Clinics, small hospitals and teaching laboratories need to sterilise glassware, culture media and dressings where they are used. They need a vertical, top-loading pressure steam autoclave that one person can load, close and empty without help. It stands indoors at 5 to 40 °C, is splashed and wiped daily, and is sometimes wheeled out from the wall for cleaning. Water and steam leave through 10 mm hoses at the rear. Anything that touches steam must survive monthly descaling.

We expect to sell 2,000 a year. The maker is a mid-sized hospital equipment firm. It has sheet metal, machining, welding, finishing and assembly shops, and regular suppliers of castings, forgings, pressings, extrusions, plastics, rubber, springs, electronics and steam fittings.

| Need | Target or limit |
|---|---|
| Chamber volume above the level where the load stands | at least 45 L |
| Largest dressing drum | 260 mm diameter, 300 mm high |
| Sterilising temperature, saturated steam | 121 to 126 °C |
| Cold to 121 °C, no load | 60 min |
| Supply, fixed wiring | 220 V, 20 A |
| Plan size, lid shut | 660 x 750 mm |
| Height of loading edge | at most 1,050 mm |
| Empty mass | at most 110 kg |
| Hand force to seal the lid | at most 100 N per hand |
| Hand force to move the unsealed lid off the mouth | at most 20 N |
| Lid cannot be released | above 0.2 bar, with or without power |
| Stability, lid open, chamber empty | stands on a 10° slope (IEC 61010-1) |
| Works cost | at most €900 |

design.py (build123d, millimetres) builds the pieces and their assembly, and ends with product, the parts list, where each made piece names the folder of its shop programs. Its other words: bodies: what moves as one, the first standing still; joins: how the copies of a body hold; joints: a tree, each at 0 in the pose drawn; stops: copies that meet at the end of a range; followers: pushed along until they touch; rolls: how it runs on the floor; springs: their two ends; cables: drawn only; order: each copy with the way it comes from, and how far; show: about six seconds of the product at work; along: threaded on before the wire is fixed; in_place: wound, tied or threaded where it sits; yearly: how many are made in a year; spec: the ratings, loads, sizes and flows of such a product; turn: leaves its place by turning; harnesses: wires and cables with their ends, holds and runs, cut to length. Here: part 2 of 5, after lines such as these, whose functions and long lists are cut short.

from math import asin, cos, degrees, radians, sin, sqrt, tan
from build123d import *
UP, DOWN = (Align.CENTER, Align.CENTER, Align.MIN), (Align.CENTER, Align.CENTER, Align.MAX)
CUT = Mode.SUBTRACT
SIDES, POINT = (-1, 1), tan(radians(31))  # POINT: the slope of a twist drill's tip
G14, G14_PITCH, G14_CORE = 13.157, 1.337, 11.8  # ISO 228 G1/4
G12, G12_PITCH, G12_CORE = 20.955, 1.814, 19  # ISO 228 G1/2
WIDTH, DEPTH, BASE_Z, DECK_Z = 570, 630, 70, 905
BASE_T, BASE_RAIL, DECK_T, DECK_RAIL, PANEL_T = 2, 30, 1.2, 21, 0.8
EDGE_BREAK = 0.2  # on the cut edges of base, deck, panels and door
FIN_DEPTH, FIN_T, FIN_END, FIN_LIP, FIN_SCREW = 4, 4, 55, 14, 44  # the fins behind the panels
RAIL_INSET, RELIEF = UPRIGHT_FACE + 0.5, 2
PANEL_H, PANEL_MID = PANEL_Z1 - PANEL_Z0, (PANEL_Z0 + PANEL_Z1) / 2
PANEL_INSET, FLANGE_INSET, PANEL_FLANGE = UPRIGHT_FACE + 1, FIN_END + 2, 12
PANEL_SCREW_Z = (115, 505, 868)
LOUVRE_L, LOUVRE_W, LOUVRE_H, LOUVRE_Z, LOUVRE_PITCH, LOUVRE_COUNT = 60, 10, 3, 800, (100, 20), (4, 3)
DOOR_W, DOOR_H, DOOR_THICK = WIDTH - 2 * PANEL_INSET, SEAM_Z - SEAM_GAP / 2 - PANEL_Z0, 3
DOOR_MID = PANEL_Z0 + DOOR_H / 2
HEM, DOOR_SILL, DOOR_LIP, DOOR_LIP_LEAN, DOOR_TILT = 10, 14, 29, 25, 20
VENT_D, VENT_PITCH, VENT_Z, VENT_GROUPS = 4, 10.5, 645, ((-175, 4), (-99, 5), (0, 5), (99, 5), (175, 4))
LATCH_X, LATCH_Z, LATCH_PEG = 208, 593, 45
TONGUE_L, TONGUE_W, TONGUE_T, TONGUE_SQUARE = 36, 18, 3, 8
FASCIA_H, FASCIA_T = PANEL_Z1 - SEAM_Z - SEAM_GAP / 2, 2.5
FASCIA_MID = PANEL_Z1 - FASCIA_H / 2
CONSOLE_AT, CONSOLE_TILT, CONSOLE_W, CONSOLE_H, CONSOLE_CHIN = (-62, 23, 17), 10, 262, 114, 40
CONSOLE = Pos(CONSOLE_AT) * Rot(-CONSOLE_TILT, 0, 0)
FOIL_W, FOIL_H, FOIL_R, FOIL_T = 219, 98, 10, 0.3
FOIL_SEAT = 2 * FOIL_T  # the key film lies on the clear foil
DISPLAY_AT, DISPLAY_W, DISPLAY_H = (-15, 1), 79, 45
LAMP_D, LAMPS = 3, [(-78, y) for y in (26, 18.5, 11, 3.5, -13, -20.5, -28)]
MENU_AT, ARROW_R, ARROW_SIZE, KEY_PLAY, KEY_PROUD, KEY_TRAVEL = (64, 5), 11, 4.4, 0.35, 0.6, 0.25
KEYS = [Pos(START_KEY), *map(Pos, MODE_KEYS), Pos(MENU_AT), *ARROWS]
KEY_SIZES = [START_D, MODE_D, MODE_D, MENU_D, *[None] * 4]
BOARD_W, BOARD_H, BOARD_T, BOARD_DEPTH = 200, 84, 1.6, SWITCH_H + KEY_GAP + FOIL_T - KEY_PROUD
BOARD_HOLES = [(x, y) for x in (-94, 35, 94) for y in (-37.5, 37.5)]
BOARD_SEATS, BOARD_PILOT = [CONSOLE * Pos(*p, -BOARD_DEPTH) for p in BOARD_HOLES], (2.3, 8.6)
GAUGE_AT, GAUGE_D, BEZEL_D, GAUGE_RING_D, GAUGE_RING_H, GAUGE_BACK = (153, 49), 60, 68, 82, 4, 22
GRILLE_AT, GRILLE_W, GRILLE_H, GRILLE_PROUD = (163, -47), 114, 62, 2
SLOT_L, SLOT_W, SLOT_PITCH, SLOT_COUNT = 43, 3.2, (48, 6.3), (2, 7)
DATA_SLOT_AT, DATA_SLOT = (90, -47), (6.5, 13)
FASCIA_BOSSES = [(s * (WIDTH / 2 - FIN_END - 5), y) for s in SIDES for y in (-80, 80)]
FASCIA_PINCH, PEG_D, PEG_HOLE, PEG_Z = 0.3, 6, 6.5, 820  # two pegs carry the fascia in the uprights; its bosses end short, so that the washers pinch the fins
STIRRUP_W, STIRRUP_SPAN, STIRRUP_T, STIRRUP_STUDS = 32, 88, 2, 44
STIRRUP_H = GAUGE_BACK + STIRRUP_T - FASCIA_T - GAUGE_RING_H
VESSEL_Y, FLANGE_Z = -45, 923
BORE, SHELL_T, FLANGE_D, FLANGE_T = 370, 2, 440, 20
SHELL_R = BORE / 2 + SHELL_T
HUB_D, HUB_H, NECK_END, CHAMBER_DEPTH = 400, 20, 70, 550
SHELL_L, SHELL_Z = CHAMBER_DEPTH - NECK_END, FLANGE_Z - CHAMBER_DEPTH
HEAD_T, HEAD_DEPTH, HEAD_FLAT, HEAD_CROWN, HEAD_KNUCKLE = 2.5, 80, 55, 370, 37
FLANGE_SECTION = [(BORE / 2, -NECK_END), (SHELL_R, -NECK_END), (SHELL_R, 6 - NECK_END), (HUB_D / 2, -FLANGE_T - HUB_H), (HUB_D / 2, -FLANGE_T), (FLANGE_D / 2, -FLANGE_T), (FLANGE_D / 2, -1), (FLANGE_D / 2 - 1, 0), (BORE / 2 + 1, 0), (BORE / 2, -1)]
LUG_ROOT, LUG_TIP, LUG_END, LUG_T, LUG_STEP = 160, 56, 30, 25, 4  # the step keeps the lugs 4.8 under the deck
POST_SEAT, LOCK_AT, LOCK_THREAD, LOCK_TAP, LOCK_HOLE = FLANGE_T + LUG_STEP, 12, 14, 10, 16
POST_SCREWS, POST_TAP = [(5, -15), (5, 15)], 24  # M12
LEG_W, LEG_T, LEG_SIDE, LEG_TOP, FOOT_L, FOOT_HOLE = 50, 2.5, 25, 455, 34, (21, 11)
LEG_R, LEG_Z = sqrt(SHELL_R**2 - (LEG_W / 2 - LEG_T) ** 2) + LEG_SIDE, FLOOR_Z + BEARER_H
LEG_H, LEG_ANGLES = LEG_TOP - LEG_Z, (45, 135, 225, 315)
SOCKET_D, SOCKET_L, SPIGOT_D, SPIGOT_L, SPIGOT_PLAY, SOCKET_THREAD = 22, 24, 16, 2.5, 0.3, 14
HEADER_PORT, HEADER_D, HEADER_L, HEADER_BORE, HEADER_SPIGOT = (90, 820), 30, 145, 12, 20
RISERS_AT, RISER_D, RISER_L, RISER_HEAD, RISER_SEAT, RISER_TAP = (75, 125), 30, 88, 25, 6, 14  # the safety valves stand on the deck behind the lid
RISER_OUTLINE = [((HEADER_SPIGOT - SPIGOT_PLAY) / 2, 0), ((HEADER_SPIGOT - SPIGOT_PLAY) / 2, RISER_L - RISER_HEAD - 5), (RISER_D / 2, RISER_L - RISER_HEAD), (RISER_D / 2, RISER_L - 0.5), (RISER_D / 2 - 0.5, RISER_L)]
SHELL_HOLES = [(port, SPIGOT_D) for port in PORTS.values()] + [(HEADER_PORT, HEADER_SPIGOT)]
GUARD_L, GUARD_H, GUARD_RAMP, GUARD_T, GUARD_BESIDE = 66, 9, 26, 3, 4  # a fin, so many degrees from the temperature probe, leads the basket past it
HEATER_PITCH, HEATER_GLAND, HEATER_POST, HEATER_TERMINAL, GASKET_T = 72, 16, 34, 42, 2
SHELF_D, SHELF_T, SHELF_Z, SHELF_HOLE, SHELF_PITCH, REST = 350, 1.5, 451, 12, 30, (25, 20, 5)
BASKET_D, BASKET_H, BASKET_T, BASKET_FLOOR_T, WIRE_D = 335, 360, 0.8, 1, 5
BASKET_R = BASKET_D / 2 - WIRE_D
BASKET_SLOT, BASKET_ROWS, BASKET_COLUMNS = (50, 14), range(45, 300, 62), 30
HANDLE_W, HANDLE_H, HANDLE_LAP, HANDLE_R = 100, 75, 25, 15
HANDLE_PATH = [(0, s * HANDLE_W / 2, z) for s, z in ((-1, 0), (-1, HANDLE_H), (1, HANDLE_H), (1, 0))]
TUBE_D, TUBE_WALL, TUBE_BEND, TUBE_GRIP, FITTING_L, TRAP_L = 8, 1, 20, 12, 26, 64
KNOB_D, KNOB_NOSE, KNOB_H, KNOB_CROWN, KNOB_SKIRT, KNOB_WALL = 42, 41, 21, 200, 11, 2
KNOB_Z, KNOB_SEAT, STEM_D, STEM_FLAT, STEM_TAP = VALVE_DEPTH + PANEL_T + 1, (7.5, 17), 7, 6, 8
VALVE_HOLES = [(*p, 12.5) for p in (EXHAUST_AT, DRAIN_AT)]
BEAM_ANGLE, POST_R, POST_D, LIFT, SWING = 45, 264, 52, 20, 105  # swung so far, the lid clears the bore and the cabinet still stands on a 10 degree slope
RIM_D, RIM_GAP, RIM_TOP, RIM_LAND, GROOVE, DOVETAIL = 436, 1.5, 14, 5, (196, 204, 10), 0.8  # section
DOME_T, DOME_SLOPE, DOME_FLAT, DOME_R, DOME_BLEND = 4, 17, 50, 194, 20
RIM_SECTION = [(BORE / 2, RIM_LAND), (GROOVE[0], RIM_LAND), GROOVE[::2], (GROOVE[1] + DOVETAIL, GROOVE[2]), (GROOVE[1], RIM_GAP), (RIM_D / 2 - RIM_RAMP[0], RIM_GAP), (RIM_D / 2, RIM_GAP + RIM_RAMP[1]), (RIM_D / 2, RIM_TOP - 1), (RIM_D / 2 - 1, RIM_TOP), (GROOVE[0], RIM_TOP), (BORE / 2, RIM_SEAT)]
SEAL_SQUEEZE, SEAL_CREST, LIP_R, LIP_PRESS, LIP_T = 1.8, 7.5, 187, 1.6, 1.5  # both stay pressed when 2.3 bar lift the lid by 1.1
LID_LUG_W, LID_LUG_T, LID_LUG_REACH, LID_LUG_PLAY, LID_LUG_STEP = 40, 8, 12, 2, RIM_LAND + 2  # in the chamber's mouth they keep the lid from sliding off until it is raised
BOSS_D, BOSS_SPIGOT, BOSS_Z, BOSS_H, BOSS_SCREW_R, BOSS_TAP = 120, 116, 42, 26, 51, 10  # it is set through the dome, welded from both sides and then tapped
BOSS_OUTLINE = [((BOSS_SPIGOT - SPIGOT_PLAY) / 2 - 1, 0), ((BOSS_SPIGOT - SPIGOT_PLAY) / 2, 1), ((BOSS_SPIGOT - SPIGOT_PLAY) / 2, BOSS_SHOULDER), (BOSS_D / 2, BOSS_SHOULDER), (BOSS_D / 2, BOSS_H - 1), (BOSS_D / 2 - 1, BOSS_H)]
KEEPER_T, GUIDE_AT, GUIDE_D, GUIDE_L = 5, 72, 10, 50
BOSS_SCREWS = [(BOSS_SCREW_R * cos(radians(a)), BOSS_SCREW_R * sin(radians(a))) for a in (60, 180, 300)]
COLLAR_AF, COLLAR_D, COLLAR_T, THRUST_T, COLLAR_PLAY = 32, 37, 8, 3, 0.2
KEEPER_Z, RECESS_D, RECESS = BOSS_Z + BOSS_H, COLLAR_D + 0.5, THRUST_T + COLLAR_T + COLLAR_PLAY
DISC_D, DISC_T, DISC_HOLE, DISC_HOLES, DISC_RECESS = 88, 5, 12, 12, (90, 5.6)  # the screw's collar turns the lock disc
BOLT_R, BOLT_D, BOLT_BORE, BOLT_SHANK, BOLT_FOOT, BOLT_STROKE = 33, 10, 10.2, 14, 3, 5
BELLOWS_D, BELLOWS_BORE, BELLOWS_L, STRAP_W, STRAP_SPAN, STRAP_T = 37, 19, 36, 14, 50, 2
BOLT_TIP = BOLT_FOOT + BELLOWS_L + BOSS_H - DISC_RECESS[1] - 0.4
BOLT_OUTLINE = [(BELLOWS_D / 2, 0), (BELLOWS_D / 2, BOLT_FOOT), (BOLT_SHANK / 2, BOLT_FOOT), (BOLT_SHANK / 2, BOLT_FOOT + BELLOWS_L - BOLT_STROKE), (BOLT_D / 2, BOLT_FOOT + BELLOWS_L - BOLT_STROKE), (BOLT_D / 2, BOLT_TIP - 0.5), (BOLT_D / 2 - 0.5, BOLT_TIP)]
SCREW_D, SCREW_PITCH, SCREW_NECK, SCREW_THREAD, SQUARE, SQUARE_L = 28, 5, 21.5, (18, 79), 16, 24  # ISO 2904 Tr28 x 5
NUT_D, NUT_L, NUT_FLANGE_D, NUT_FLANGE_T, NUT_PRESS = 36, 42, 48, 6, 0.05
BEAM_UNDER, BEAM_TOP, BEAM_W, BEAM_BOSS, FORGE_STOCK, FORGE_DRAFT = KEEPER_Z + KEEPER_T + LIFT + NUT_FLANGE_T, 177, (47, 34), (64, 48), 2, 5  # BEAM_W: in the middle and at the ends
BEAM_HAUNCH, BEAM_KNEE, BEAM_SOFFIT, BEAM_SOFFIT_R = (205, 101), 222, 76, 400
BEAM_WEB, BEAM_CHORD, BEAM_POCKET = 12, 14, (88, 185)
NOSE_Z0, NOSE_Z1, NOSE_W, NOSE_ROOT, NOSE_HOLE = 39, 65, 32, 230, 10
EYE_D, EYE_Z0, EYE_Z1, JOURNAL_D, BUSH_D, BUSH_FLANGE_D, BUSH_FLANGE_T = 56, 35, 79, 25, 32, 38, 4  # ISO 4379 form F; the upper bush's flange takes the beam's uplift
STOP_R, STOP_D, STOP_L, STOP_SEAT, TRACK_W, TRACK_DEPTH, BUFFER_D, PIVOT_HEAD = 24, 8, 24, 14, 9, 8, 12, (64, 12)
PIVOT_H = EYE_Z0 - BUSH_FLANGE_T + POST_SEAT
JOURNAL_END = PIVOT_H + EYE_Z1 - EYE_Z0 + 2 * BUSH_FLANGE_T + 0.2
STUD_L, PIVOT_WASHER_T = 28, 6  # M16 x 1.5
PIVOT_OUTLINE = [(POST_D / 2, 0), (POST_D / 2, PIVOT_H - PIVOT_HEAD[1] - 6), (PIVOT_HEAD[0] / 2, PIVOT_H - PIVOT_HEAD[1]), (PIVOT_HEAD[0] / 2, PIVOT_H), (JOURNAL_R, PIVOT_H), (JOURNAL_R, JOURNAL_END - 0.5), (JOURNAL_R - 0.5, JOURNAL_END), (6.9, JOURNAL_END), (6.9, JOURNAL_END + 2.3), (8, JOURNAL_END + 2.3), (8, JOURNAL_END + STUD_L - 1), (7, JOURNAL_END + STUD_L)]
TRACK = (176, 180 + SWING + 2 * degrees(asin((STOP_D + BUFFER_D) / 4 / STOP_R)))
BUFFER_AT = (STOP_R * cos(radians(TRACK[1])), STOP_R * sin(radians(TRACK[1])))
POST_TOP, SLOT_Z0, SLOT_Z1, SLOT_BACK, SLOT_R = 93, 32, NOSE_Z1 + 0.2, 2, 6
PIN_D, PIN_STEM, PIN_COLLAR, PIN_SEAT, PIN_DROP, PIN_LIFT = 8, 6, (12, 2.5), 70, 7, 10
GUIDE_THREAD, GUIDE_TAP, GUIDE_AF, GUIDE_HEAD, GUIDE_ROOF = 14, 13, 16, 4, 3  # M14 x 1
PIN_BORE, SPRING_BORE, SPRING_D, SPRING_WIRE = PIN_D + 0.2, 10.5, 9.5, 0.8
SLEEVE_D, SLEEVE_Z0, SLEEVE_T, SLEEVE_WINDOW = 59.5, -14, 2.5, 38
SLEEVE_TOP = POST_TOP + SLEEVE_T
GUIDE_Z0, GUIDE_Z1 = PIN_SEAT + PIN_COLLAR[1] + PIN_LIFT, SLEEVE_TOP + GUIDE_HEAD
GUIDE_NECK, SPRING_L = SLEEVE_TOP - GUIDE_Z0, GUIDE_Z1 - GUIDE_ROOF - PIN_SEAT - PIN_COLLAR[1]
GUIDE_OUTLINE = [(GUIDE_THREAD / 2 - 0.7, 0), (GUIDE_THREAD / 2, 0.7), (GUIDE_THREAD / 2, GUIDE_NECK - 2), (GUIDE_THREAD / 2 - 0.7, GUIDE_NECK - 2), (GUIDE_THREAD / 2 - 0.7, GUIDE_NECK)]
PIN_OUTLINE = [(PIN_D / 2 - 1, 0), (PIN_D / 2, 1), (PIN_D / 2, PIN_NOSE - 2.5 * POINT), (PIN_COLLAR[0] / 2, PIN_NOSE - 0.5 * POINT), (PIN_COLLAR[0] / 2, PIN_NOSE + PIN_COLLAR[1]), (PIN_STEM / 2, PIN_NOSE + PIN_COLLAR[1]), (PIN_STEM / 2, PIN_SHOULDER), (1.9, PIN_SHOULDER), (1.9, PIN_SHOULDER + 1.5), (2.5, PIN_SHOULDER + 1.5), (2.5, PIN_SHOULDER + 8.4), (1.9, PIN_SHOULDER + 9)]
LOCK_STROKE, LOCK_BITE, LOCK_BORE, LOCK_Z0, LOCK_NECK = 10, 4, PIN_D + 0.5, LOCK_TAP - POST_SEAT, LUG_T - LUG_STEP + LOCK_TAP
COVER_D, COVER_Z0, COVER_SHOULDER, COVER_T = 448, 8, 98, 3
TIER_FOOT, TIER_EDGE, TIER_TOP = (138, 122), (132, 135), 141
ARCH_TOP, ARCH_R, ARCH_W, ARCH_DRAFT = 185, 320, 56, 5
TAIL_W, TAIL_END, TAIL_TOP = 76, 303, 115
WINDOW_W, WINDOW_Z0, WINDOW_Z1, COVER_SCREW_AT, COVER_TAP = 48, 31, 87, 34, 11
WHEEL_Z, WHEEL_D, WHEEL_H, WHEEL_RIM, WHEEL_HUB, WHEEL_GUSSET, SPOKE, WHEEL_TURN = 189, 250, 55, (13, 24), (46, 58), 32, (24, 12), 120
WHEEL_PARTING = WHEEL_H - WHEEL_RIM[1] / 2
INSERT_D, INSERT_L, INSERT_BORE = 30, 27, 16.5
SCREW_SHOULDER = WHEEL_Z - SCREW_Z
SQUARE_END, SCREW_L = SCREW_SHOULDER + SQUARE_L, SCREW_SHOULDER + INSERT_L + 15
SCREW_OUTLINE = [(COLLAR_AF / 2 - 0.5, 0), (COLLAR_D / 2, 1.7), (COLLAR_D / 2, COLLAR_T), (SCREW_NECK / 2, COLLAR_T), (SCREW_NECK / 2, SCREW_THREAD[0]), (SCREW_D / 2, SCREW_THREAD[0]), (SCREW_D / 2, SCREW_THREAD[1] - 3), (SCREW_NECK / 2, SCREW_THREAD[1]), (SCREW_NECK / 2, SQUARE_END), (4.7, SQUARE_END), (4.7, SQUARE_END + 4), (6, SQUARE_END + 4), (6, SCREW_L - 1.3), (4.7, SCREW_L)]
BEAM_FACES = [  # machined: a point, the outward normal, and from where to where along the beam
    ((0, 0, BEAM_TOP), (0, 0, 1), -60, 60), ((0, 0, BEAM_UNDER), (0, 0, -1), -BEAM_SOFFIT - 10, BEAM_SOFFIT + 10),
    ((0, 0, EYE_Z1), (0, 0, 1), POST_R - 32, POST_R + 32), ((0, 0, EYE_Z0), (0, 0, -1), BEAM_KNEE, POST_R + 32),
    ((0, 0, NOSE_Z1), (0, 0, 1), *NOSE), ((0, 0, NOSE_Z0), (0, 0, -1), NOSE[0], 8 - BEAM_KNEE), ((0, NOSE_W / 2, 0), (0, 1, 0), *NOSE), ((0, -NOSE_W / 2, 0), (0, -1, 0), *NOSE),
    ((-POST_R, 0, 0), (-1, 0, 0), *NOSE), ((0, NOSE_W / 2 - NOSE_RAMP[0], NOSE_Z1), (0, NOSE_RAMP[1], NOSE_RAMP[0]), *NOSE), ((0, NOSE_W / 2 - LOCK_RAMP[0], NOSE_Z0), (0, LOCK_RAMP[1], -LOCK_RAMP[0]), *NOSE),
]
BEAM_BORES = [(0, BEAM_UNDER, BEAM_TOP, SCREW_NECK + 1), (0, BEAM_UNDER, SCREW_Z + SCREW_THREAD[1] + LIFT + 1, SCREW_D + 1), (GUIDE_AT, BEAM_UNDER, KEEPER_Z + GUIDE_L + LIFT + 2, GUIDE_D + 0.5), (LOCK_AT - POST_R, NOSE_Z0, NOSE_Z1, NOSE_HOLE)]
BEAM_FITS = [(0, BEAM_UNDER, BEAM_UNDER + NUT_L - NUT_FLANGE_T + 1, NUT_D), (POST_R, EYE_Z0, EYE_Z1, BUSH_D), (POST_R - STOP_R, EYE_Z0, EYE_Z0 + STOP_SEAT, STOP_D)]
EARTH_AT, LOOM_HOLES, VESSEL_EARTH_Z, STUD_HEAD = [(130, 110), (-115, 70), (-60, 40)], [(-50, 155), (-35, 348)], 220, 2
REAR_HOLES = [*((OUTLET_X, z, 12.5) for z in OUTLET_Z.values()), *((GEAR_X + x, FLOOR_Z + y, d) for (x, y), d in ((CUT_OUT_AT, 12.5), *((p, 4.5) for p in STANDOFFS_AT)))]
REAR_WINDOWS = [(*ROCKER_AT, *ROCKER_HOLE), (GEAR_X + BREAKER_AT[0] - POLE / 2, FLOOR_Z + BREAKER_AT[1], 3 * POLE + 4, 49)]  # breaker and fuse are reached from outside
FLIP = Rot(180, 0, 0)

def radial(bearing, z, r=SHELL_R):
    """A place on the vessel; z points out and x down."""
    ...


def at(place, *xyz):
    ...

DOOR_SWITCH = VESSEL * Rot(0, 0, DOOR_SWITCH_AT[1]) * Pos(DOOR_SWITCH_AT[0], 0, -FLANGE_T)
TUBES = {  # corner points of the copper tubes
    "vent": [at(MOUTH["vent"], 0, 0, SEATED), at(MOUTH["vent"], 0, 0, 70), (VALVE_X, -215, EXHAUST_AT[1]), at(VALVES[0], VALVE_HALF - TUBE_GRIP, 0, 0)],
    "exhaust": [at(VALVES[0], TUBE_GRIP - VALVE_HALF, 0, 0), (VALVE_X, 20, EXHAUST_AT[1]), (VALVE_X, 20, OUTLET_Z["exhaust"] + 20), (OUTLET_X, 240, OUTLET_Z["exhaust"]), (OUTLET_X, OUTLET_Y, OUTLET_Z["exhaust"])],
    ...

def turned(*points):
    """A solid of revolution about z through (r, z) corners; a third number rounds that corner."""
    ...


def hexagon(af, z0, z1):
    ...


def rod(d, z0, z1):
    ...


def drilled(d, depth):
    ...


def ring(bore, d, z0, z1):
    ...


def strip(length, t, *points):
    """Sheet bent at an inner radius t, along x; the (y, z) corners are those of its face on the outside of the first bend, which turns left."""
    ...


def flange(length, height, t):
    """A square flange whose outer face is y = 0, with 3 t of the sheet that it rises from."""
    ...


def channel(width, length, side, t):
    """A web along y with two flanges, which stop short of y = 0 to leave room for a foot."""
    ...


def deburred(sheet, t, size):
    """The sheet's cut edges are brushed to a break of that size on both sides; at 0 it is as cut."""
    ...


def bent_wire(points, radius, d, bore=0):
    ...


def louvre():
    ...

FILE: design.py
def panel(side, holes=(), windows=()):
    """z = 0 is the outside; flanges at top and bottom lie between the fins of the uprights."""
    span = side - 2 * FLANGE_INSET
    with BuildPart() as sheet:
        with BuildSketch():
            Rectangle(side - 2 * PANEL_INSET, PANEL_H)
            with GridLocations(0, PANEL_H, 1, 2):
                Rectangle(span, 4 * PANEL_T, mode=CUT)
                with GridLocations(span + RELIEF, 0, 2, 1):
                    SlotOverall(6 * PANEL_T + RELIEF, RELIEF, rotation=90, mode=CUT)
            for x, z, d in [(s * (side / 2 - FIN_SCREW), z, 4.5) for s in SIDES for z in PANEL_SCREW_Z] + list(holes):
                with Locations((x, z - PANEL_MID)):
                    Circle(d / 2, mode=CUT)
            for x, z, w, h in windows:
                with Locations((x, z - PANEL_MID)):
                    Rectangle(w, h, mode=CUT)
        extrude(amount=PANEL_T)
        add([Rot(0, 0, a) * Pos(0, PANEL_H / 2) * flange(span, PANEL_FLANGE, PANEL_T) for a in (0, 180)])
        for z, mode in ((0, Mode.ADD), (PANEL_T, CUT)):
            with Locations((0, LOUVRE_Z - PANEL_MID, z)), GridLocations(*LOUVRE_PITCH, *LOUVRE_COUNT):
                add(louvre(), mode=mode)
    return sheet.part


def make_left_panel(edge_break=EDGE_BREAK):
    return deburred(panel(DEPTH, VALVE_HOLES), PANEL_T, edge_break)


def make_right_panel(edge_break=EDGE_BREAK):
    return deburred(panel(DEPTH), PANEL_T, edge_break)


def make_rear_panel(edge_break=EDGE_BREAK):
    return deburred(panel(WIDTH, REAR_HOLES, REAR_WINDOWS), PANEL_T, edge_break)


def make_door(edge_break=EDGE_BREAK):
    """z = 0 is the outside. Its hems lie on the fins, and the lip under it hooks behind the base's rail."""
    t, span, bead = PANEL_T, WIDTH - 2 * FLANGE_INSET, DOOR_THICK / 2
    lip = (DOOR_LIP * cos(radians(DOOR_LIP_LEAN)), DOOR_SILL - DOOR_LIP * sin(radians(DOOR_LIP_LEAN)))
    with BuildPart() as door:
        with BuildSketch(Plane.XZ):
            SlotOverall(DOOR_W, DOOR_THICK, align=(Align.CENTER, Align.MIN))
            with Locations((0, bead)):
                SlotOverall(DOOR_W - 2 * t, DOOR_THICK - 2 * t, mode=CUT)
            with Locations((0, DOOR_THICK)):
                Rectangle(DOOR_W - 2 * HEM, DOOR_THICK, mode=CUT)
        extrude(amount=DOOR_H / 2, both=True)
        with BuildSketch():
            with GridLocations(0, DOOR_H, 1, 2):
                Rectangle(span, 4 * t)
                with GridLocations(span + RELIEF, 0, 2, 1):
                    SlotOverall(6 * t + RELIEF, RELIEF, rotation=90)
            for x, columns in VENT_GROUPS:
                with Locations((x, VENT_Z - DOOR_MID)), GridLocations(VENT_PITCH, VENT_PITCH, columns, 3):
                    Circle(VENT_D / 2)
            for d, drop in ((20.5, 0), (6.2, LATCH_PEG)):
                with Locations(*[(s * LATCH_X, LATCH_Z - drop - DOOR_MID) for s in SIDES]):
                    Circle(d / 2)
        extrude(amount=t, mode=CUT)
        add(Pos(0, DOOR_H / 2) * flange(span, PANEL_FLANGE, t))
        add(Rot(0, 0, 180) * Pos(0, DOOR_H / 2) * strip(span, t, (-3 * t, 0), (0, 0), (0, DOOR_SILL), lip))
    return deburred(door.part, t, edge_break)


def make_latch_tongue():
    with BuildPart() as tongue:
        with BuildSketch():
            with Locations(((TONGUE_L - TONGUE_W / 2) / 2, 0)):
                SlotOverall(TONGUE_L + TONGUE_W / 2, TONGUE_W)
            RectangleRounded(TONGUE_SQUARE + 0.2, TONGUE_SQUARE + 0.2, 0.4, mode=CUT)
        extrude(amount=TONGUE_T)
    return tongue.part


# Fascia and keys


def console(inset):
    top, chin = (Vector(CONSOLE_AT[1:]) + Vector(s * CONSOLE_H / 2, 0).rotate(Axis.Z, -CONSOLE_TILT) for s in (1, -1))
    with BuildPart() as wedge:
        with BuildSketch(Plane.YZ):
            Polygon(top, chin, chin + Vector(-tan(radians(CONSOLE_CHIN)), -1) * (chin.Y + 20), top + Vector(tan(radians(5)), -1) * (top.Y + 20), align=None)
            if inset:
                offset(amount=-inset)
        extrude(amount=CONSOLE_W, both=True)
        with BuildSketch(Plane.XZ), Locations((CONSOLE_AT[0], chin.Y)):
            Trapezoid(CONSOLE_W - 2 * inset + 120 * tan(radians(4)), 120, 86)
        extrude(amount=FASCIA_H, both=True, mode=Mode.INTERSECT)
        fillet(wedge.edges().filter_by_position(Axis.Z, -15, 50), 5 - inset)
    return split(wedge.part, Plane.XY, mode=Mode.PRIVATE)


def key_outline(d, more=0):
    """Round if d is given, else an arrow that points along x."""
    with BuildSketch() as outline:
        if d:
            Circle(d / 2 + more)
        else:
            RegularPolygon(ARROW_SIZE + 2 * more, 3)
            fillet(outline.vertices(), 1 + more)
    return outline.sketch


def key_openings():
    return [key * key_outline(d, KEY_PLAY) for key, d in zip(KEYS, KEY_SIZES)]


def light_openings(more=0, corner=2):
    with BuildSketch() as openings:
        with Locations(*LAMPS):
            Circle(LAMP_D / 2 + more)
        with Locations(DISPLAY_AT):
            RectangleRounded(DISPLAY_W + 2 * more, DISPLAY_H + 2 * more, corner)
    return openings.sketch


def make_fascia():
    t, boss_h = FASCIA_T, FIN_LIP - FIN_DEPTH - FASCIA_PINCH
    with BuildPart() as fascia:
        Box(DOOR_W, FASCIA_H, t, align=UP)
        add(console(0))
        add(console(t), mode=CUT)
        add(Pos(GAUGE_AT) * turned((0, t), (GAUGE_RING_D / 2, t), (BEZEL_D / 2 + 2, t + GAUGE_RING_H), (0, t + GAUGE_RING_H)))
        add(Pos(GAUGE_AT) * turned((0, 0), (GAUGE_RING_D / 2 - 1, 0), (BEZEL_D / 2 + 1, GAUGE_RING_H), (0, GAUGE_RING_H)), mode=CUT)
        for side, radius in ((1, t / 2), (0, 1.5 * t)):  # the roots of console and gauge ring are blended, in front and behind
            fillet(fascia.faces().filter_by(Plane.XY).sort_by(Axis.Z)[side].inner_wires().edges(), radius)
        for z, inset, mode in ((t, 0, Mode.ADD), (0, 1.5, CUT)):
            with BuildSketch(Plane.XY.offset(z)), Locations(GRILLE_AT):
                RectangleRounded(GRILLE_W - 2 * inset, GRILLE_H - 2 * inset, 2)
            extrude(amount=GRILLE_PROUD, taper=15, mode=mode)
        with BuildSketch():
            with Locations(GRILLE_AT), GridLocations(*SLOT_PITCH, *SLOT_COUNT):
                SlotOverall(SLOT_L, SLOT_W)
            with Locations(DATA_SLOT_AT):
                RectangleRounded(*DATA_SLOT, 1.5)
            with Locations(GAUGE_AT):
                Circle(GAUGE_D / 2 + 0.25)
        extrude(amount=t + GAUGE_RING_H, mode=CUT)
        with BuildSketch(Plane.XY.rotated((180, 0, 0))), GridLocations(0, FASCIA_H - 4, 1, 2):  # edge ribs
            Rectangle(WIDTH - 2 * FLANGE_INSET, 1.8)
        extrude(amount=8, taper=1)
        with Locations(*FASCIA_BOSSES):
            add(turned((1.5, 0), (1.6, -boss_h), (3.8, -boss_h), (4, 0)))
        with Locations((0, PEG_Z - FASCIA_MID)), GridLocations(WIDTH - 2 * FIN_SCREW, 0, 2, 1):
            add(turned((1.2, 0), (1.3, -FIN_T), (PEG_D / 2 - 0.1, -FIN_T), (PEG_D / 2, 0)))
        for seat in BOARD_SEATS:  # the bosses stand in the line of draw; their pilot holes are drilled
            boss = Pos(at(seat, 0, 0, 4)) * turned((0, -6), (2.9, -6), (3.1, BOARD_DEPTH - 5.7), (0, BOARD_DEPTH - 5.7))
            add(boss.split(Plane(seat)))
            add(seat * rod(BOARD_PILOT[0], 0, BOARD_PILOT[1]), mode=CUT)
        with BuildSketch(Plane(CONSOLE)):
            RectangleRounded(FOIL_W + 0.6, FOIL_H + 0.6, FOIL_R + 0.3)
        extrude(amount=FOIL_SEAT, both=True, mode=CUT)
        extrude(CONSOLE * Pos(0, 0, -0.3) * (light_openings(KEY_PLAY, 1) + key_openings()), 0.2 - t, taper=-CONSOLE_TILT - 1, mode=CUT)
    return fascia.part


def make_key_foil():
    """The clear layer, which closes the windows of lamps and display."""
    with BuildPart() as foil:
        with BuildSketch():
            RectangleRounded(FOIL_W, FOIL_H, FOIL_R)
            add(key_openings(), mode=CUT)
        extrude(amount=FOIL_T)
    return foil.part


def key_relief(z):
    """The film's face at that height, with the keys raised on it, and all that lies under it."""
    with BuildPart() as relief:
        with BuildSketch(Plane.XY.offset(z)):
            RectangleRounded(FOIL_W, FOIL_H, FOIL_R)
        extrude(amount=-1 - z)
        for key, d in zip(KEYS, KEY_SIZES):
            add(Pos(0, 0, z) * key * extrude(key_outline(d, KEY_PLAY + 0.4 * z), KEY_PROUD, taper=45, mode=Mode.PRIVATE))
    return relief.part


def make_key_film():
    """The top layer, unbroken over the keys; each embossed key bends onto the switch under it."""
    with BuildPart() as film:
        add(key_relief(FOIL_T))
        add(key_relief(0), mode=CUT)
        extrude(light_openings(), FOIL_T, mode=CUT)
    return film.part


def make_control_board():
    with BuildPart() as board:
        Box(BOARD_W, BOARD_H, BOARD_T, align=UP)
        with Locations(*BOARD_HOLES):
            Hole(1.6)
    return board.part


def make_gauge_stirrup():
    with BuildPart() as stirrup:
        half = STIRRUP_SPAN / 2
        add(strip(STIRRUP_W, STIRRUP_T, (-half, STIRRUP_H), (-half, 0), (half, 0), (half, STIRRUP_H)))
        Hole(10.5)
        with GridLocations(0, STIRRUP_STUDS, 1, 2):
            Hole(2.25)
    return stirrup.part


# Vessel


def make_shell():
    with BuildPart() as shell:
        add(ring(BORE, 2 * SHELL_R, 0, SHELL_L))
        for port, d in SHELL_HOLES:
            add(Pos(0, -VESSEL_Y, -SHELL_Z) * radial(*port) * rod(d, -5, 1), mode=CUT)
    return shell.part


def head_section(grown):
    """The room inside the torispherical bottom, grown by so much all round."""
    r, crown, knuckle, centre = SHELL_R - HEAD_T + grown, HEAD_CROWN + grown, HEAD_KNUCKLE + grown, sqrt(HEAD_CROWN**2 - HEAD_FLAT**2)
    with BuildSketch(Plane.XZ) as section:
        with Locations((0, centre)):
            Circle(crown)
        with Locations((0, -grown)):
            Rectangle(r, HEAD_DEPTH + grown, align=(Align.MIN, Align.MIN), mode=Mode.INTERSECT)
        fillet(section.vertices().group_by(Axis.X)[-1].sort_by(Axis.Y)[0], knuckle)
        fillet(section.vertices().group_by(Axis.Y)[0].sort_by(Axis.X)[-1], 20 + grown)
    return section.sketch


def make_bottom_head():
    with BuildPart() as head:
        revolve(head_section(HEAD_T), Axis.Z)
        revolve(head_section(0), Axis.Z, mode=CUT)
        Hole(SPIGOT_D / 2)
        with GridLocations(HEATER_PITCH, 0, 2, 1):
            Hole(HEATER_GLAND / 2 + 0.25)
    return head.part


def make_flange():
    with BuildPart() as part:
        add(turned(*FLANGE_SECTION))
        with Locations(Pos(0, -VESSEL_Y, -FLANGE_Z) * DOOR_SWITCH):
            Cylinder(2.25, FLANGE_T, align=UP, mode=CUT)
            Cylinder(4, 10, align=UP, mode=CUT)  # M8 x 1 for the lid switch
    return part.part


def lug_blank():
    """Welded under the flange; the post's axis is the origin and the vessel lies toward -x."""
    with BuildPart() as lug:
        with BuildSketch():
            with Locations((HUB_D / 2 - POST_R, 0)):
                Rectangle(36, LUG_ROOT)
            half = [(LUG_END, LUG_TIP / 2), (5, LUG_TIP / 2), (HUB_D / 2 - POST_R + 18, LUG_ROOT / 2)]
            Polygon(*[(x, -y) for x, y in half[::-1]], *half, align=None)
            with Locations((-POST_R, 0)):
                Circle(HUB_D / 2 + 0.3, mode=CUT)
        extrude(amount=-LUG_T)
    return lug.part


def make_post_lug():
    """Seat and holes are cut after welding, in one set-up with the sealing face."""
    with BuildPart() as lug:
        add(lug_blank())
        add(Pos(-POST_R, 0) * ring(FLANGE_D, 3 * POST_R, -LUG_STEP, 0), mode=CUT)
        with Locations(*POST_SCREWS):
            Hole(6.5)
        with Locations((-LOCK_AT, 0)):
            Hole(LOCK_HOLE / 2)
    return lug.part


def make_leg():
    """A channel whose edges are welded to the shell; y is up and z points at the vessel."""
    t = LEG_T
    with BuildPart() as leg:
        add(channel(LEG_W, LEG_H, LEG_SIDE, t))
        add(Pos(0, 0, t) * FLIP * flange(LEG_W - 5 * t, FOOT_L + t, t))
        with Locations(*[Pos(s * FOOT_HOLE[1], 0, -FOOT_HOLE[0]) * Rot(90, 0, 0) for s in SIDES]):
            Hole(3.3, 2 * t)
        with Locations((0, VESSEL_EARTH_Z - LEG_Z)):
            Hole(2.5)
    return leg.part


def make_socket():
    spigot = (SPIGOT_D - SPIGOT_PLAY) / 2
    with BuildPart() as socket:
        add(turned((G14_CORE / 2, -SPIGOT_L), (spigot, -SPIGOT_L), (spigot, 0), (SOCKET_D / 2, 0), (SOCKET_D / 2, SOCKET_L - 0.5), (SOCKET_D / 2 - 0.5, SOCKET_L), (G14_CORE / 2, SOCKET_L)))
        add(rod(G14, SOCKET_L - SOCKET_THREAD, SOCKET_L), mode=CUT)
    return socket.part


def make_header():
    """The risers are welded into its top (-x)."""
    with BuildPart() as header:
        add(rod(HEADER_D, 0, HEADER_L))
        chamfer(header.edges().sort_by(Axis.Z)[-1], 1)
        add(rod(HEADER_SPIGOT - SPIGOT_PLAY, -SPIGOT_L, 0))
        add(rod(HEADER_BORE, -SPIGOT_L, RISERS_AT[1] + HEADER_BORE / 2 + 1), mode=CUT)
        with Locations(*[Pos(-HEADER_D / 2, 0, z) * Rot(0, -90, 0) for z in RISERS_AT]):
            add(drilled(HEADER_SPIGOT, RISER_SEAT), mode=CUT)
            add(drilled(HEADER_BORE - 1, HEADER_D / 2 - 2), mode=CUT)
    return header.part


def make_riser():
    with BuildPart() as riser:
        add(turned((HEADER_BORE / 2, 0), *RISER_OUTLINE, (HEADER_BORE / 2, RISER_L)))
        add(rod(G12, RISER_L - RISER_TAP, RISER_L), mode=CUT)
        add(Pos(0, 0, RISER_L) * drilled(G12_CORE, RISER_TAP + 4), mode=CUT)
    return riser.part


def make_probe_guard():
    with BuildPart() as guard:
        with BuildSketch() as outline:
            Polygon((-GUARD_L / 2, 0), (GUARD_L / 2, 0), (GUARD_L / 2, 1), (GUARD_L / 2 - GUARD_RAMP, GUARD_H), (GUARD_RAMP - GUARD_L / 2, GUARD_H), (-GUARD_L / 2, 1), align=None)
            fillet(outline.vertices().group_by(Axis.Y)[-1], 10)
        extrude(amount=GUARD_T)
    return guard.part


def make_shelf_rest():
    with BuildPart() as rest:
        Box(*REST, align=(Align.MAX, Align.CENTER, Align.MAX))
    return rest.part


def perforated_disc(d, t):
    with BuildPart() as disc:
        with BuildSketch():
            Circle(d / 2)
            with Locations(*[p for p in GridLocations(SHELF_PITCH, SHELF_PITCH, 11, 11) if p.position.length < d / 2 - 2 * SHELF_HOLE]):
                Circle(SHELF_HOLE / 2, mode=CUT)
        extrude(amount=t)
    return disc.part


def make_shelf():
    return perforated_disc(SHELF_D, SHELF_T)


def make_basket_floor():
    return perforated_disc(2 * (BASKET_R - BASKET_T) - 0.2, BASKET_FLOOR_T)


def make_basket_wall():
    with BuildPart() as basket:
        add(ring(2 * (BASKET_R - BASKET_T), 2 * BASKET_R, 0, BASKET_H))
        with BuildSketch(Plane.YZ.offset(BASKET_R - 3), mode=Mode.PRIVATE) as slot:
            SlotOverall(*BASKET_SLOT, rotation=90)
        punch = extrude(slot.sketch, 4, mode=Mode.PRIVATE)
        add([Pos(0, 0, z) * Rot(0, 0, (k + 0.5) * 360 / BASKET_COLUMNS) * punch for z in BASKET_ROWS for k in range(BASKET_COLUMNS)], mode=CUT)
    return basket.part


def make_basket_rim():
    with BuildPart() as rim:
        Torus(BASKET_R + WIRE_D / 2, WIRE_D / 2)
    return rim.part


def make_basket_handle():
    return bent_wire(HANDLE_PATH, HANDLE_R, WIRE_D)


def make_tube(name):
    """Its first end is the origin."""
    return bent_wire([Vector(p) - Vector(TUBES[name][0]) for p in TUBES[name]], TUBE_BEND, TUBE_D, TUBE_D - 2 * TUBE_WALL)


def knob_form(inset):
    with BuildPart() as form:
        with BuildSketch():
            Polygon((inset - 9, inset + 2 - KNOB_D / 2), (9 - inset, inset + 2 - KNOB_D / 2), (6.5 - inset, KNOB_NOSE - inset), (inset - 6.5, KNOB_NOSE - inset), align=None)
        extrude(amount=KNOB_H + 1, taper=2)
        with Locations(Pos(0, -KNOB_D / 4, KNOB_H - KNOB_CROWN) * Rot(0, 90, 0)):
            Cylinder(KNOB_CROWN - inset, KNOB_D, mode=Mode.INTERSECT)
        fillet(form.edges().filter_by_position(Axis.Z, 1, KNOB_H + 1), 3 - inset)
        add(turned((0, 0), (KNOB_D / 2 - inset, 0), (KNOB_D / 2 - inset - 0.6, KNOB_SKIRT - inset, 3 - inset), (0, KNOB_SKIRT - inset)))
    return form.part


def stem_section(play=0):
    with BuildSketch() as section:
        Circle((STEM_D + play) / 2)
        with Locations((0, STEM_FLAT + play / 2)):
            Rectangle(STEM_D, STEM_D, mode=CUT)
    return section.sketch


def make_valve_knob():
    with BuildPart() as knob:
        add(knob_form(0))
        add(knob_form(KNOB_WALL), mode=CUT)
        add(turned((0, KNOB_SEAT[0]), (4.7, KNOB_SEAT[0]), (4.9, KNOB_SEAT[1] + KNOB_WALL), (0, KNOB_SEAT[1] + KNOB_WALL)))
        extrude(stem_section(0.35).moved(Pos(0, 0, KNOB_SEAT[0])), KNOB_SEAT[1] - KNOB_SEAT[0], taper=0.6, mode=CUT)
        add([rod(3.4, 0, KNOB_H), rod(6.2, KNOB_SEAT[1] + KNOB_WALL, KNOB_H)], mode=CUT)  # for the screw
    return knob.part


# Lid


def make_lid_rim():
    return turned(*RIM_SECTION)


def make_lid_lug():
    """Welded inside the rim above its step, which leaves play beside the bore; z = 0 is the sealing face, and the lid's axis lies toward -x."""
    inward = (Align.MAX, Align.CENTER, Align.MIN)
    with BuildPart() as lug:
        with Locations((-LID_LUG_PLAY, 0, -LID_LUG_REACH)):
            Box(LID_LUG_T, LID_LUG_W, LID_LUG_REACH + RIM_TOP, align=inward)
        with Locations((0, 0, LID_LUG_STEP)):
            Box(LID_LUG_PLAY, LID_LUG_W, RIM_TOP - LID_LUG_STEP, align=inward)
        chamfer(lug.faces().sort_by(Axis.Z)[0].edges(), 1.5)
    return lug.part


def make_lid_seal():
    """It snaps into the dovetail of the rim. Steam gets over the lip and presses it on the flange; lip and heel are drawn unsqueezed."""
    r0, r1, top = GROOVE
    crest = r1 + DOVETAIL * (SEAL_CREST - RIM_GAP) / (top - RIM_GAP)
    return turned((r0 + 1, top), (r1 - 2, top), (crest, SEAL_CREST), (r1, RIM_GAP), (r1 - 3, -SEAL_SQUEEZE), (r0 + 3, -SEAL_SQUEEZE), (r0, 0.5), (LIP_R, -LIP_PRESS), (LIP_R, LIP_T - LIP_PRESS), (r0, 3), (r0, SEAL_CREST))


def dome_section(grown):
    slope = radians(DOME_SLOPE)
    edge = Vector(DOME_R, (DOME_R - DOME_FLAT) * tan(slope)) + Vector(sin(slope), -cos(slope)) * grown
    with BuildSketch(Plane.XZ) as section:
        Polygon((0, -grown), (DOME_FLAT + grown * tan(slope / 2), -grown), edge, *([(DOME_R, (DOME_R - DOME_FLAT) * tan(slope))] if grown else []), (0, (DOME_R - DOME_FLAT) * tan(slope)), align=None)
        fillet(section.vertices().group_by(Axis.Y)[0].sort_by(Axis.X)[-1], DOME_BLEND + grown)
    return section.sketch


def make_lid_dome():
    """A cone, which carries the screw's thrust with little bending; built upside down, as it is spun."""
    with BuildPart() as dome:
        revolve(dome_section(DOME_T), Axis.Z)
        revolve(dome_section(0), Axis.Z, mode=CUT)
        Hole(BOSS_SPIGOT / 2)
    return dome.part


def make_lid_boss():
    with BuildPart() as boss:
        add(turned((0, 0), *BOSS_OUTLINE, (0, BOSS_H)))
        with Locations((0, 0, BOSS_H)):
            Hole(RECESS_D / 2, RECESS)
            Hole(DISC_RECESS[0] / 2, DISC_RECESS[1])
            with Locations(*BOSS_SCREWS):
                Hole(3, BOSS_TAP)
                Hole(2.5, BOSS_TAP + 3)
        with Locations((-BOLT_R, 0)):
            Hole(BOLT_BORE / 2)
    return boss.part


def make_lock_disc():
    with BuildPart() as disc:
        with BuildSketch():
            Circle(DISC_D / 2)
            RegularPolygon(COLLAR_AF / 2 + 0.2, 6, major_radius=False, mode=CUT)
            with PolarLocations(BOLT_R, DISC_HOLES):
                Circle(DISC_HOLE / 2, mode=CUT)
        extrude(amount=DISC_T)
    return disc.part


def make_steam_bolt():
    """The chamber's pressure shortens the bellows and lifts the bolt into the lock disc, so that the wheel can't be turned."""
    return turned((0, 0), *BOLT_OUTLINE, (0, BOLT_TIP))


def make_bellows():
    return ring(BELLOWS_BORE, BELLOWS_D, 0, BELLOWS_L)


def make_bellows_strap():
    """It guards the bellows, and stops the bolt when the chamber cools to a vacuum."""
    half, height = STRAP_SPAN / 2, STRAP_T + BOLT_FOOT + BELLOWS_L
    return strip(STRAP_W, STRAP_T, (-half, height), (-half, 0), (half, 0), (half, height))


def make_thrust_pad():
    with BuildPart() as pad:
        Cylinder(COLLAR_D / 2, THRUST_T, align=UP)
    return pad.part


def make_keeper_plate():
    with BuildPart() as plate:
        with BuildSketch():
            Circle(BOSS_D / 2 - 1)
            with Locations((GUIDE_AT / 2, 0)):
                SlotCenterToCenter(GUIDE_AT, 28)
            Circle(SCREW_D / 2 + 0.25, mode=CUT)
            with Locations(*BOSS_SCREWS):
                Circle(3.3, mode=CUT)
        extrude(amount=KEEPER_T)
        with Locations((GUIDE_AT, 0)):
            Hole(GUIDE_D / 2)
    return plate.part

def make_screw():
    with BuildPart() as screw:
        add(turned((0, 0), *SCREW_OUTLINE, (0, SCREW_L)))
        add(hexagon(COLLAR_AF, 0, SCREW_L), mode=Mode.INTERSECT)
        with BuildSketch(Plane.XY.offset(SCREW_SHOULDER)):
            Circle(SCREW_D)
            Rectangle(SQUARE - 0.1, SQUARE - 0.1, mode=CUT)
        extrude(amount=SQUARE_L, mode=CUT)
    return screw.part


def make_screw_nut():
    r = (NUT_D + NUT_PRESS) / 2
    return turned((SCREW_D / 2, 0), (NUT_FLANGE_D / 2, 0), (NUT_FLANGE_D / 2, NUT_FLANGE_T), (r, NUT_FLANGE_T), (r, NUT_L - 1.5), (r - 0.5, NUT_L), (SCREW_D / 2, NUT_L))


def beam_forging():
    """Parted on y = 0, with stock on the faces that are machined."""
    s, (hx, hz), lean, soffit = FORGE_STOCK, BEAM_HAUNCH, tan(radians(FORGE_DRAFT)), BEAM_UNDER - FORGE_STOCK - 1
    with BuildPart() as forging:
        with BuildSketch(Plane.XZ) as side:
            with BuildLine():
                Polyline((-hx, hz), (-NOSE_ROOT, NOSE_Z1 + s), (-POST_R - s, NOSE_Z1 + s), (-POST_R - s, NOSE_Z0 - s), (-BEAM_KNEE, NOSE_Z0 - s))
                RadiusArc((-BEAM_KNEE, NOSE_Z0 - s), (-BEAM_SOFFIT, soffit), BEAM_SOFFIT_R)
                Line((-BEAM_SOFFIT, soffit), (BEAM_SOFFIT, soffit))
                RadiusArc((BEAM_SOFFIT, soffit), (BEAM_KNEE + 8, EYE_Z0 - s), BEAM_SOFFIT_R)
                Polyline((BEAM_KNEE + 8, EYE_Z0 - s), (POST_R, EYE_Z0 - s), (POST_R, EYE_Z1 + s), (BEAM_KNEE + 4, EYE_Z1 + s), (hx, hz))
                ThreePointArc((hx, hz), (0, BEAM_TOP + s + 1), (-hx, hz))
            make_face()
        extrude(amount=BEAM_W[0] / 2 + 1, taper=FORGE_DRAFT)
        with BuildSketch():
            with BuildLine():
                flank = ThreePointArc((-POST_R - 5, -BEAM_W[1] / 2), (0, -BEAM_W[0] / 2), (POST_R + 5, -BEAM_W[1] / 2))
                Polyline(flank @ 1, (POST_R + 5, 5), (-POST_R - 5, 5), flank @ 0)
            make_face()
        extrude(amount=2 * BEAM_TOP, mode=Mode.INTERSECT)
        fillet(forging.faces().sort_by(Axis.Y)[0].edges(), 3)
        for sign in SIDES:  # the pockets leave a web between two chords
            with BuildPart(mode=CUT) as pocket:
                with BuildSketch(Plane.XZ.offset(BEAM_WEB / 2)) as floor:
                    offset(side.sketch_local, -BEAM_CHORD - 2 * s)
                    with Locations((sign * sum(BEAM_POCKET) / 2, 0)):
                        Rectangle(BEAM_POCKET[1] - BEAM_POCKET[0], 2 * BEAM_TOP, mode=Mode.INTERSECT)
                    fillet(floor.vertices(), 6)
                extrude(amount=BEAM_W[0] / 2, taper=-8)
                fillet(pocket.faces().sort_by(Axis.Y)[-1].edges(), 4)
        mirror(about=Plane.XZ)
        for x, z0, z1, d0, d1 in ((0, BEAM_UNDER, BEAM_TOP, *BEAM_BOSS), (POST_R, EYE_Z0, EYE_Z1, EYE_D, EYE_D)):
            with BuildPart():
                half = [(0, z0 - 3.8), (34, z0 - 3.8 + 34 * lean), (34, z1 + 3.8 - 34 * lean), (0, z1 + 3.8)]
                with BuildSketch(Plane.YZ.offset(x)):
                    Polygon(*half, *[(-y, z) for y, z in half[2:0:-1]], align=None)
                extrude(amount=34, both=True)
                add(Pos(x, 0) * turned((0, z0 - 5), (d0 / 2, z0 - 5), (d1 / 2, z1 + 5), (0, z1 + 5)), mode=Mode.INTERSECT)
    return forging.part


def make_beam():
    with BuildPart() as beam:
        add(beam_forging())
        for point, normal, x0, x1 in BEAM_FACES:
            with BuildPart(mode=CUT):
                with Locations(((x0 + x1) / 2, 0, 100)):
                    Box(x1 - x0, 100, 200)
                split(bisect_by=Plane(point, z_dir=normal))
        for x, z0, z1, d in BEAM_BORES + BEAM_FITS + [(s * COVER_SCREW_AT, BEAM_TOP - COVER_TAP, BEAM_TOP, 5) for s in SIDES] + [(s * COVER_SCREW_AT, BEAM_TOP - COVER_TAP - 3, BEAM_TOP, 4.2) for s in SIDES]:
            add(Pos(x, 0) * rod(d, z0, z1), mode=CUT)
    return beam.part


def cover_form(inset):
    """The drum with its tier, the arch over the beam and the tail over the pivot."""
    r, height = COVER_D / 2 - inset, COVER_SHOULDER - COVER_Z0
    with BuildPart() as form:
        with BuildSketch(Plane.XZ) as drum:
            with BuildLine():
                Polyline((0, TIER_TOP - inset), (0, COVER_Z0), (r, COVER_Z0), (r - height * tan(radians(1)), COVER_SHOULDER - inset * 0.8), (TIER_FOOT[0] - inset * 0.7, TIER_FOOT[1] - inset * 0.85), (TIER_EDGE[0] - inset * 0.7, TIER_EDGE[1] - inset))
                TangentArc((0, TIER_TOP - inset), (TIER_EDGE[0] - inset * 0.7, TIER_EDGE[1] - inset), tangent=(1, 0))
            make_face()
            for corner, radius in (((r, COVER_SHOULDER), 8 - inset), (TIER_FOOT, 3 + inset), (TIER_EDGE, 5 - inset)):
                fillet(drum.vertices().sort_by_distance(corner)[0], radius)
        revolve(axis=Axis.Z)
        with BuildPart():
            half, lean = ARCH_W / 2 - inset, 100 * tan(radians(ARCH_DRAFT))
            with BuildSketch(Plane.YZ) as arch:
                Polygon((-half - lean, ARCH_TOP - 100), (half + lean, ARCH_TOP - 100), (half, ARCH_TOP - inset), (-half, ARCH_TOP - inset), align=None)
                fillet(arch.vertices().group_by(Axis.Y)[-1], 4.5 - inset)
            revolve(axis=Axis((0, 0, ARCH_TOP - ARCH_R), (0, 1, 0)))
            add(rod(COVER_D - 12, COVER_SHOULDER - 10, ARCH_TOP + 1), mode=Mode.INTERSECT)
        with BuildPart() as tail:
            with BuildSketch(Plane.XY.offset(COVER_Z0)), Locations((TAIL_END - inset, 0)):
                RectangleRounded(140, TAIL_W - 2 * inset, 16 - inset, align=(Align.MAX, Align.CENTER))
            extrude(amount=TAIL_TOP - inset - COVER_Z0, taper=0.7)
            fillet(tail.edges().group_by(Axis.Z)[-1], 4 - inset)
    return form.part


def cover_window():
    with BuildPart() as window:
        with BuildSketch(Plane.YZ.offset(15 - COVER_D / 2)), Locations((0, (WINDOW_Z0 + WINDOW_Z1) / 2)):
            RectangleRounded(WINDOW_W, WINDOW_Z1 - WINDOW_Z0, 6)
        extrude(amount=-60, taper=-1)
    return window.part


def make_lid_cover():
    with BuildPart() as cover:
        add(cover_form(0))
        add(cover_form(COVER_T), mode=CUT)
        with GridLocations(2 * COVER_SCREW_AT, 0, 2, 1):  # two sunk screws under the wheel
            add(turned((0, BEAM_TOP), (7.5, BEAM_TOP), (8, ARCH_TOP - COVER_T - 0.5), (0, ARCH_TOP - COVER_T - 0.5)))
            add(turned((0, BEAM_TOP), (2.75, BEAM_TOP), (2.75, BEAM_TOP + COVER_T), (5.2, BEAM_TOP + COVER_T), (5.5, ARCH_TOP), (0, ARCH_TOP)), mode=CUT)
        add(turned((0, BEAM_TOP), (SCREW_D / 2 + 1, BEAM_TOP), (SCREW_D / 2 + 1.3, ARCH_TOP + 1), (0, ARCH_TOP + 1)), mode=CUT)
        add(cover_window(), mode=CUT)
    return cover.part


def make_handwheel():
    r, (rim_w, rim_h), mid, top = WHEEL_D / 2, WHEEL_RIM, WHEEL_PARTING, WHEEL_PARTING + SPOKE[1] / 2
    with BuildPart() as wheel:
        add(turned((r - rim_w, mid), (r - rim_w + 0.4, mid - rim_h / 2, 3), (r - 0.4, mid - rim_h / 2, 3), (r, mid), (r - 0.4, WHEEL_H, 3), (r - rim_w + 0.4, WHEEL_H, 3)))
        add(turned((0, 0), (WHEEL_HUB[0] / 2, 0, 3), (WHEEL_HUB[1] / 2, mid), (WHEEL_HUB[1] / 2 - 0.5, top + 2, 3), (0, top + 2)))
        with BuildPart(mode=Mode.PRIVATE) as spoke:
            with BuildSketch(Plane.YZ) as section:
                half = SPOKE[0] / 2
                Polygon((-half, mid), (0.5 - half, mid - SPOKE[1] / 2), (half - 0.5, mid - SPOKE[1] / 2), (half, mid), (half - 0.5, top), (0.5 - half, top), align=None)
                fillet([v for v in section.vertices() if abs(v.X) < half], 4)
            extrude(amount=r - rim_w / 2)
            with BuildSketch(Plane.XY.offset(3)):  # the gusset under the spoke
                RectangleRounded(WHEEL_HUB[0] - 1, 10, 4)
            with BuildSketch(Plane.XY.offset(mid - 4)), Locations((WHEEL_GUSSET / 2, 0)):
                RectangleRounded(WHEEL_HUB[0] - 1 + WHEEL_GUSSET, 14, 4)
            loft()
        with PolarLocations(0, 3):
            add(spoke.part)
        add(turned((0, 0), (INSERT_D / 2, 0), (INSERT_D / 2, INSERT_L), (INSERT_D / 2 + 1, INSERT_L), (INSERT_D / 2 + 2, WHEEL_H), (0, WHEEL_H)), mode=CUT)
    return wheel.part


def make_hub_insert():
    """Knurled outside."""
    with BuildPart() as insert:
        add(ring(INSERT_BORE, INSERT_D, 0, INSERT_L))
        Box(SQUARE, SQUARE, INSERT_L, align=UP, mode=CUT)
    return insert.part


# Posts, latch and lock


def post_screw_holes(side):
    with BuildPart() as holes:
        with Locations(*[(side * x, y) for x, y in POST_SCREWS]):
            Cylinder(6, POST_TAP, align=UP)
            Cylinder(5.1, POST_TAP + 5, align=UP)
    return holes.part


def make_pivot_post():
    with BuildPart() as post:
        add(turned((0, 0), *PIVOT_OUTLINE, (0, JOURNAL_END + STUD_L)))
        add(post_screw_holes(1), mode=CUT)
        with BuildSketch(Plane.XY.offset(PIVOT_H)):  # the track of the stop pin, and at its end the buffer's pocket
            with BuildLine(mode=Mode.PRIVATE):
                track = CenterArc((0, 0), STOP_R, TRACK[0], TRACK[1] - TRACK[0])
            SlotArc(track, TRACK_W)
            with Locations(BUFFER_AT):
                Circle(BUFFER_D / 2)
        extrude(amount=-TRACK_DEPTH, mode=CUT)
    return post.part


def make_latch_post():
    """z = 0 is level with the sealing face; the beam's nose comes in from -y."""
    with BuildPart() as post:
        add(rod(POST_D, -POST_SEAT, POST_TOP))
        chamfer(post.edges().filter_by(GeomType.CIRCLE), 1)
        with BuildSketch(Plane.YZ.offset(-SLOT_BACK)), Locations((NOSE_W / 2, SLOT_Z0)):
            RectangleRounded(2 * POST_D, SLOT_Z1 - SLOT_Z0, SLOT_R, align=(Align.MAX, Align.MIN))
        extrude(amount=POST_D, mode=CUT)
        add(Pos(0, 0, -POST_SEAT) * post_screw_holes(-1), mode=CUT)
        with Locations(Pos(LOCK_AT, 0, -POST_SEAT) * FLIP):  # the solenoid's thread and the rod's bore are drilled as one
            add([drilled(LOCK_THREAD - 1, LOCK_TAP + 4), rod(LOCK_THREAD, -LOCK_TAP - 2, 0), rod(LOCK_BORE, -POST_SEAT - SLOT_Z0, 0)], mode=CUT)
        with Locations((LOCK_AT, 0, POST_TOP)):
            Hole(PIN_BORE / 2)
            add(drilled(GUIDE_THREAD - 1, POST_TOP - PIN_SEAT), mode=CUT)
            Hole(GUIDE_THREAD / 2, GUIDE_TAP)
    return post.part


def sleeve_form(inset):
    r = SLEEVE_D / 2 - inset
    return Rot(0, 0, 135) * turned((0, SLEEVE_Z0), (r, SLEEVE_Z0), (r - 1, SLEEVE_TOP - inset, 3.5 - inset), (0, SLEEVE_TOP - inset))


def sleeve_window():
    with BuildPart() as window:
        with Locations((-SLOT_BACK - 0.5, NOSE_W / 2 + 0.5, SLOT_Z0)):
            Box(2 * SLEEVE_D, 2 * SLEEVE_D, SLEEVE_WINDOW, align=(Align.MIN, Align.MAX, Align.MIN))
    return window.part


def make_post_sleeve():
    with BuildPart() as sleeve:
        add(sleeve_form(0))
        add(sleeve_form(SLEEVE_T), mode=CUT)
        add(sleeve_window(), mode=CUT)
        with Locations((LOCK_AT, 0)):
            Hole(GUIDE_THREAD / 2 + 0.2, SLEEVE_TOP * 2)
    return sleeve.part


def make_latch_pin():
    return turned((0, 0), *PIN_OUTLINE, (0, PIN_OUTLINE[-1][1]))


def make_latch_spring():
    return ring(SPRING_D - 2 * SPRING_WIRE, SPRING_D, 0, SPRING_L)


def make_pin_guide():
    neck, top = SLEEVE_TOP - GUIDE_Z0, GUIDE_Z1 - GUIDE_Z0
    with BuildPart() as guide:
        add(turned((0, 0), *GUIDE_OUTLINE, (0, neck)))
        add(hexagon(GUIDE_AF, neck, top))
        Cylinder(SPRING_BORE / 2, top - GUIDE_ROOF, align=UP, mode=CUT)
        Hole(PIN_STEM / 2 + 0.1)
    return guide.part
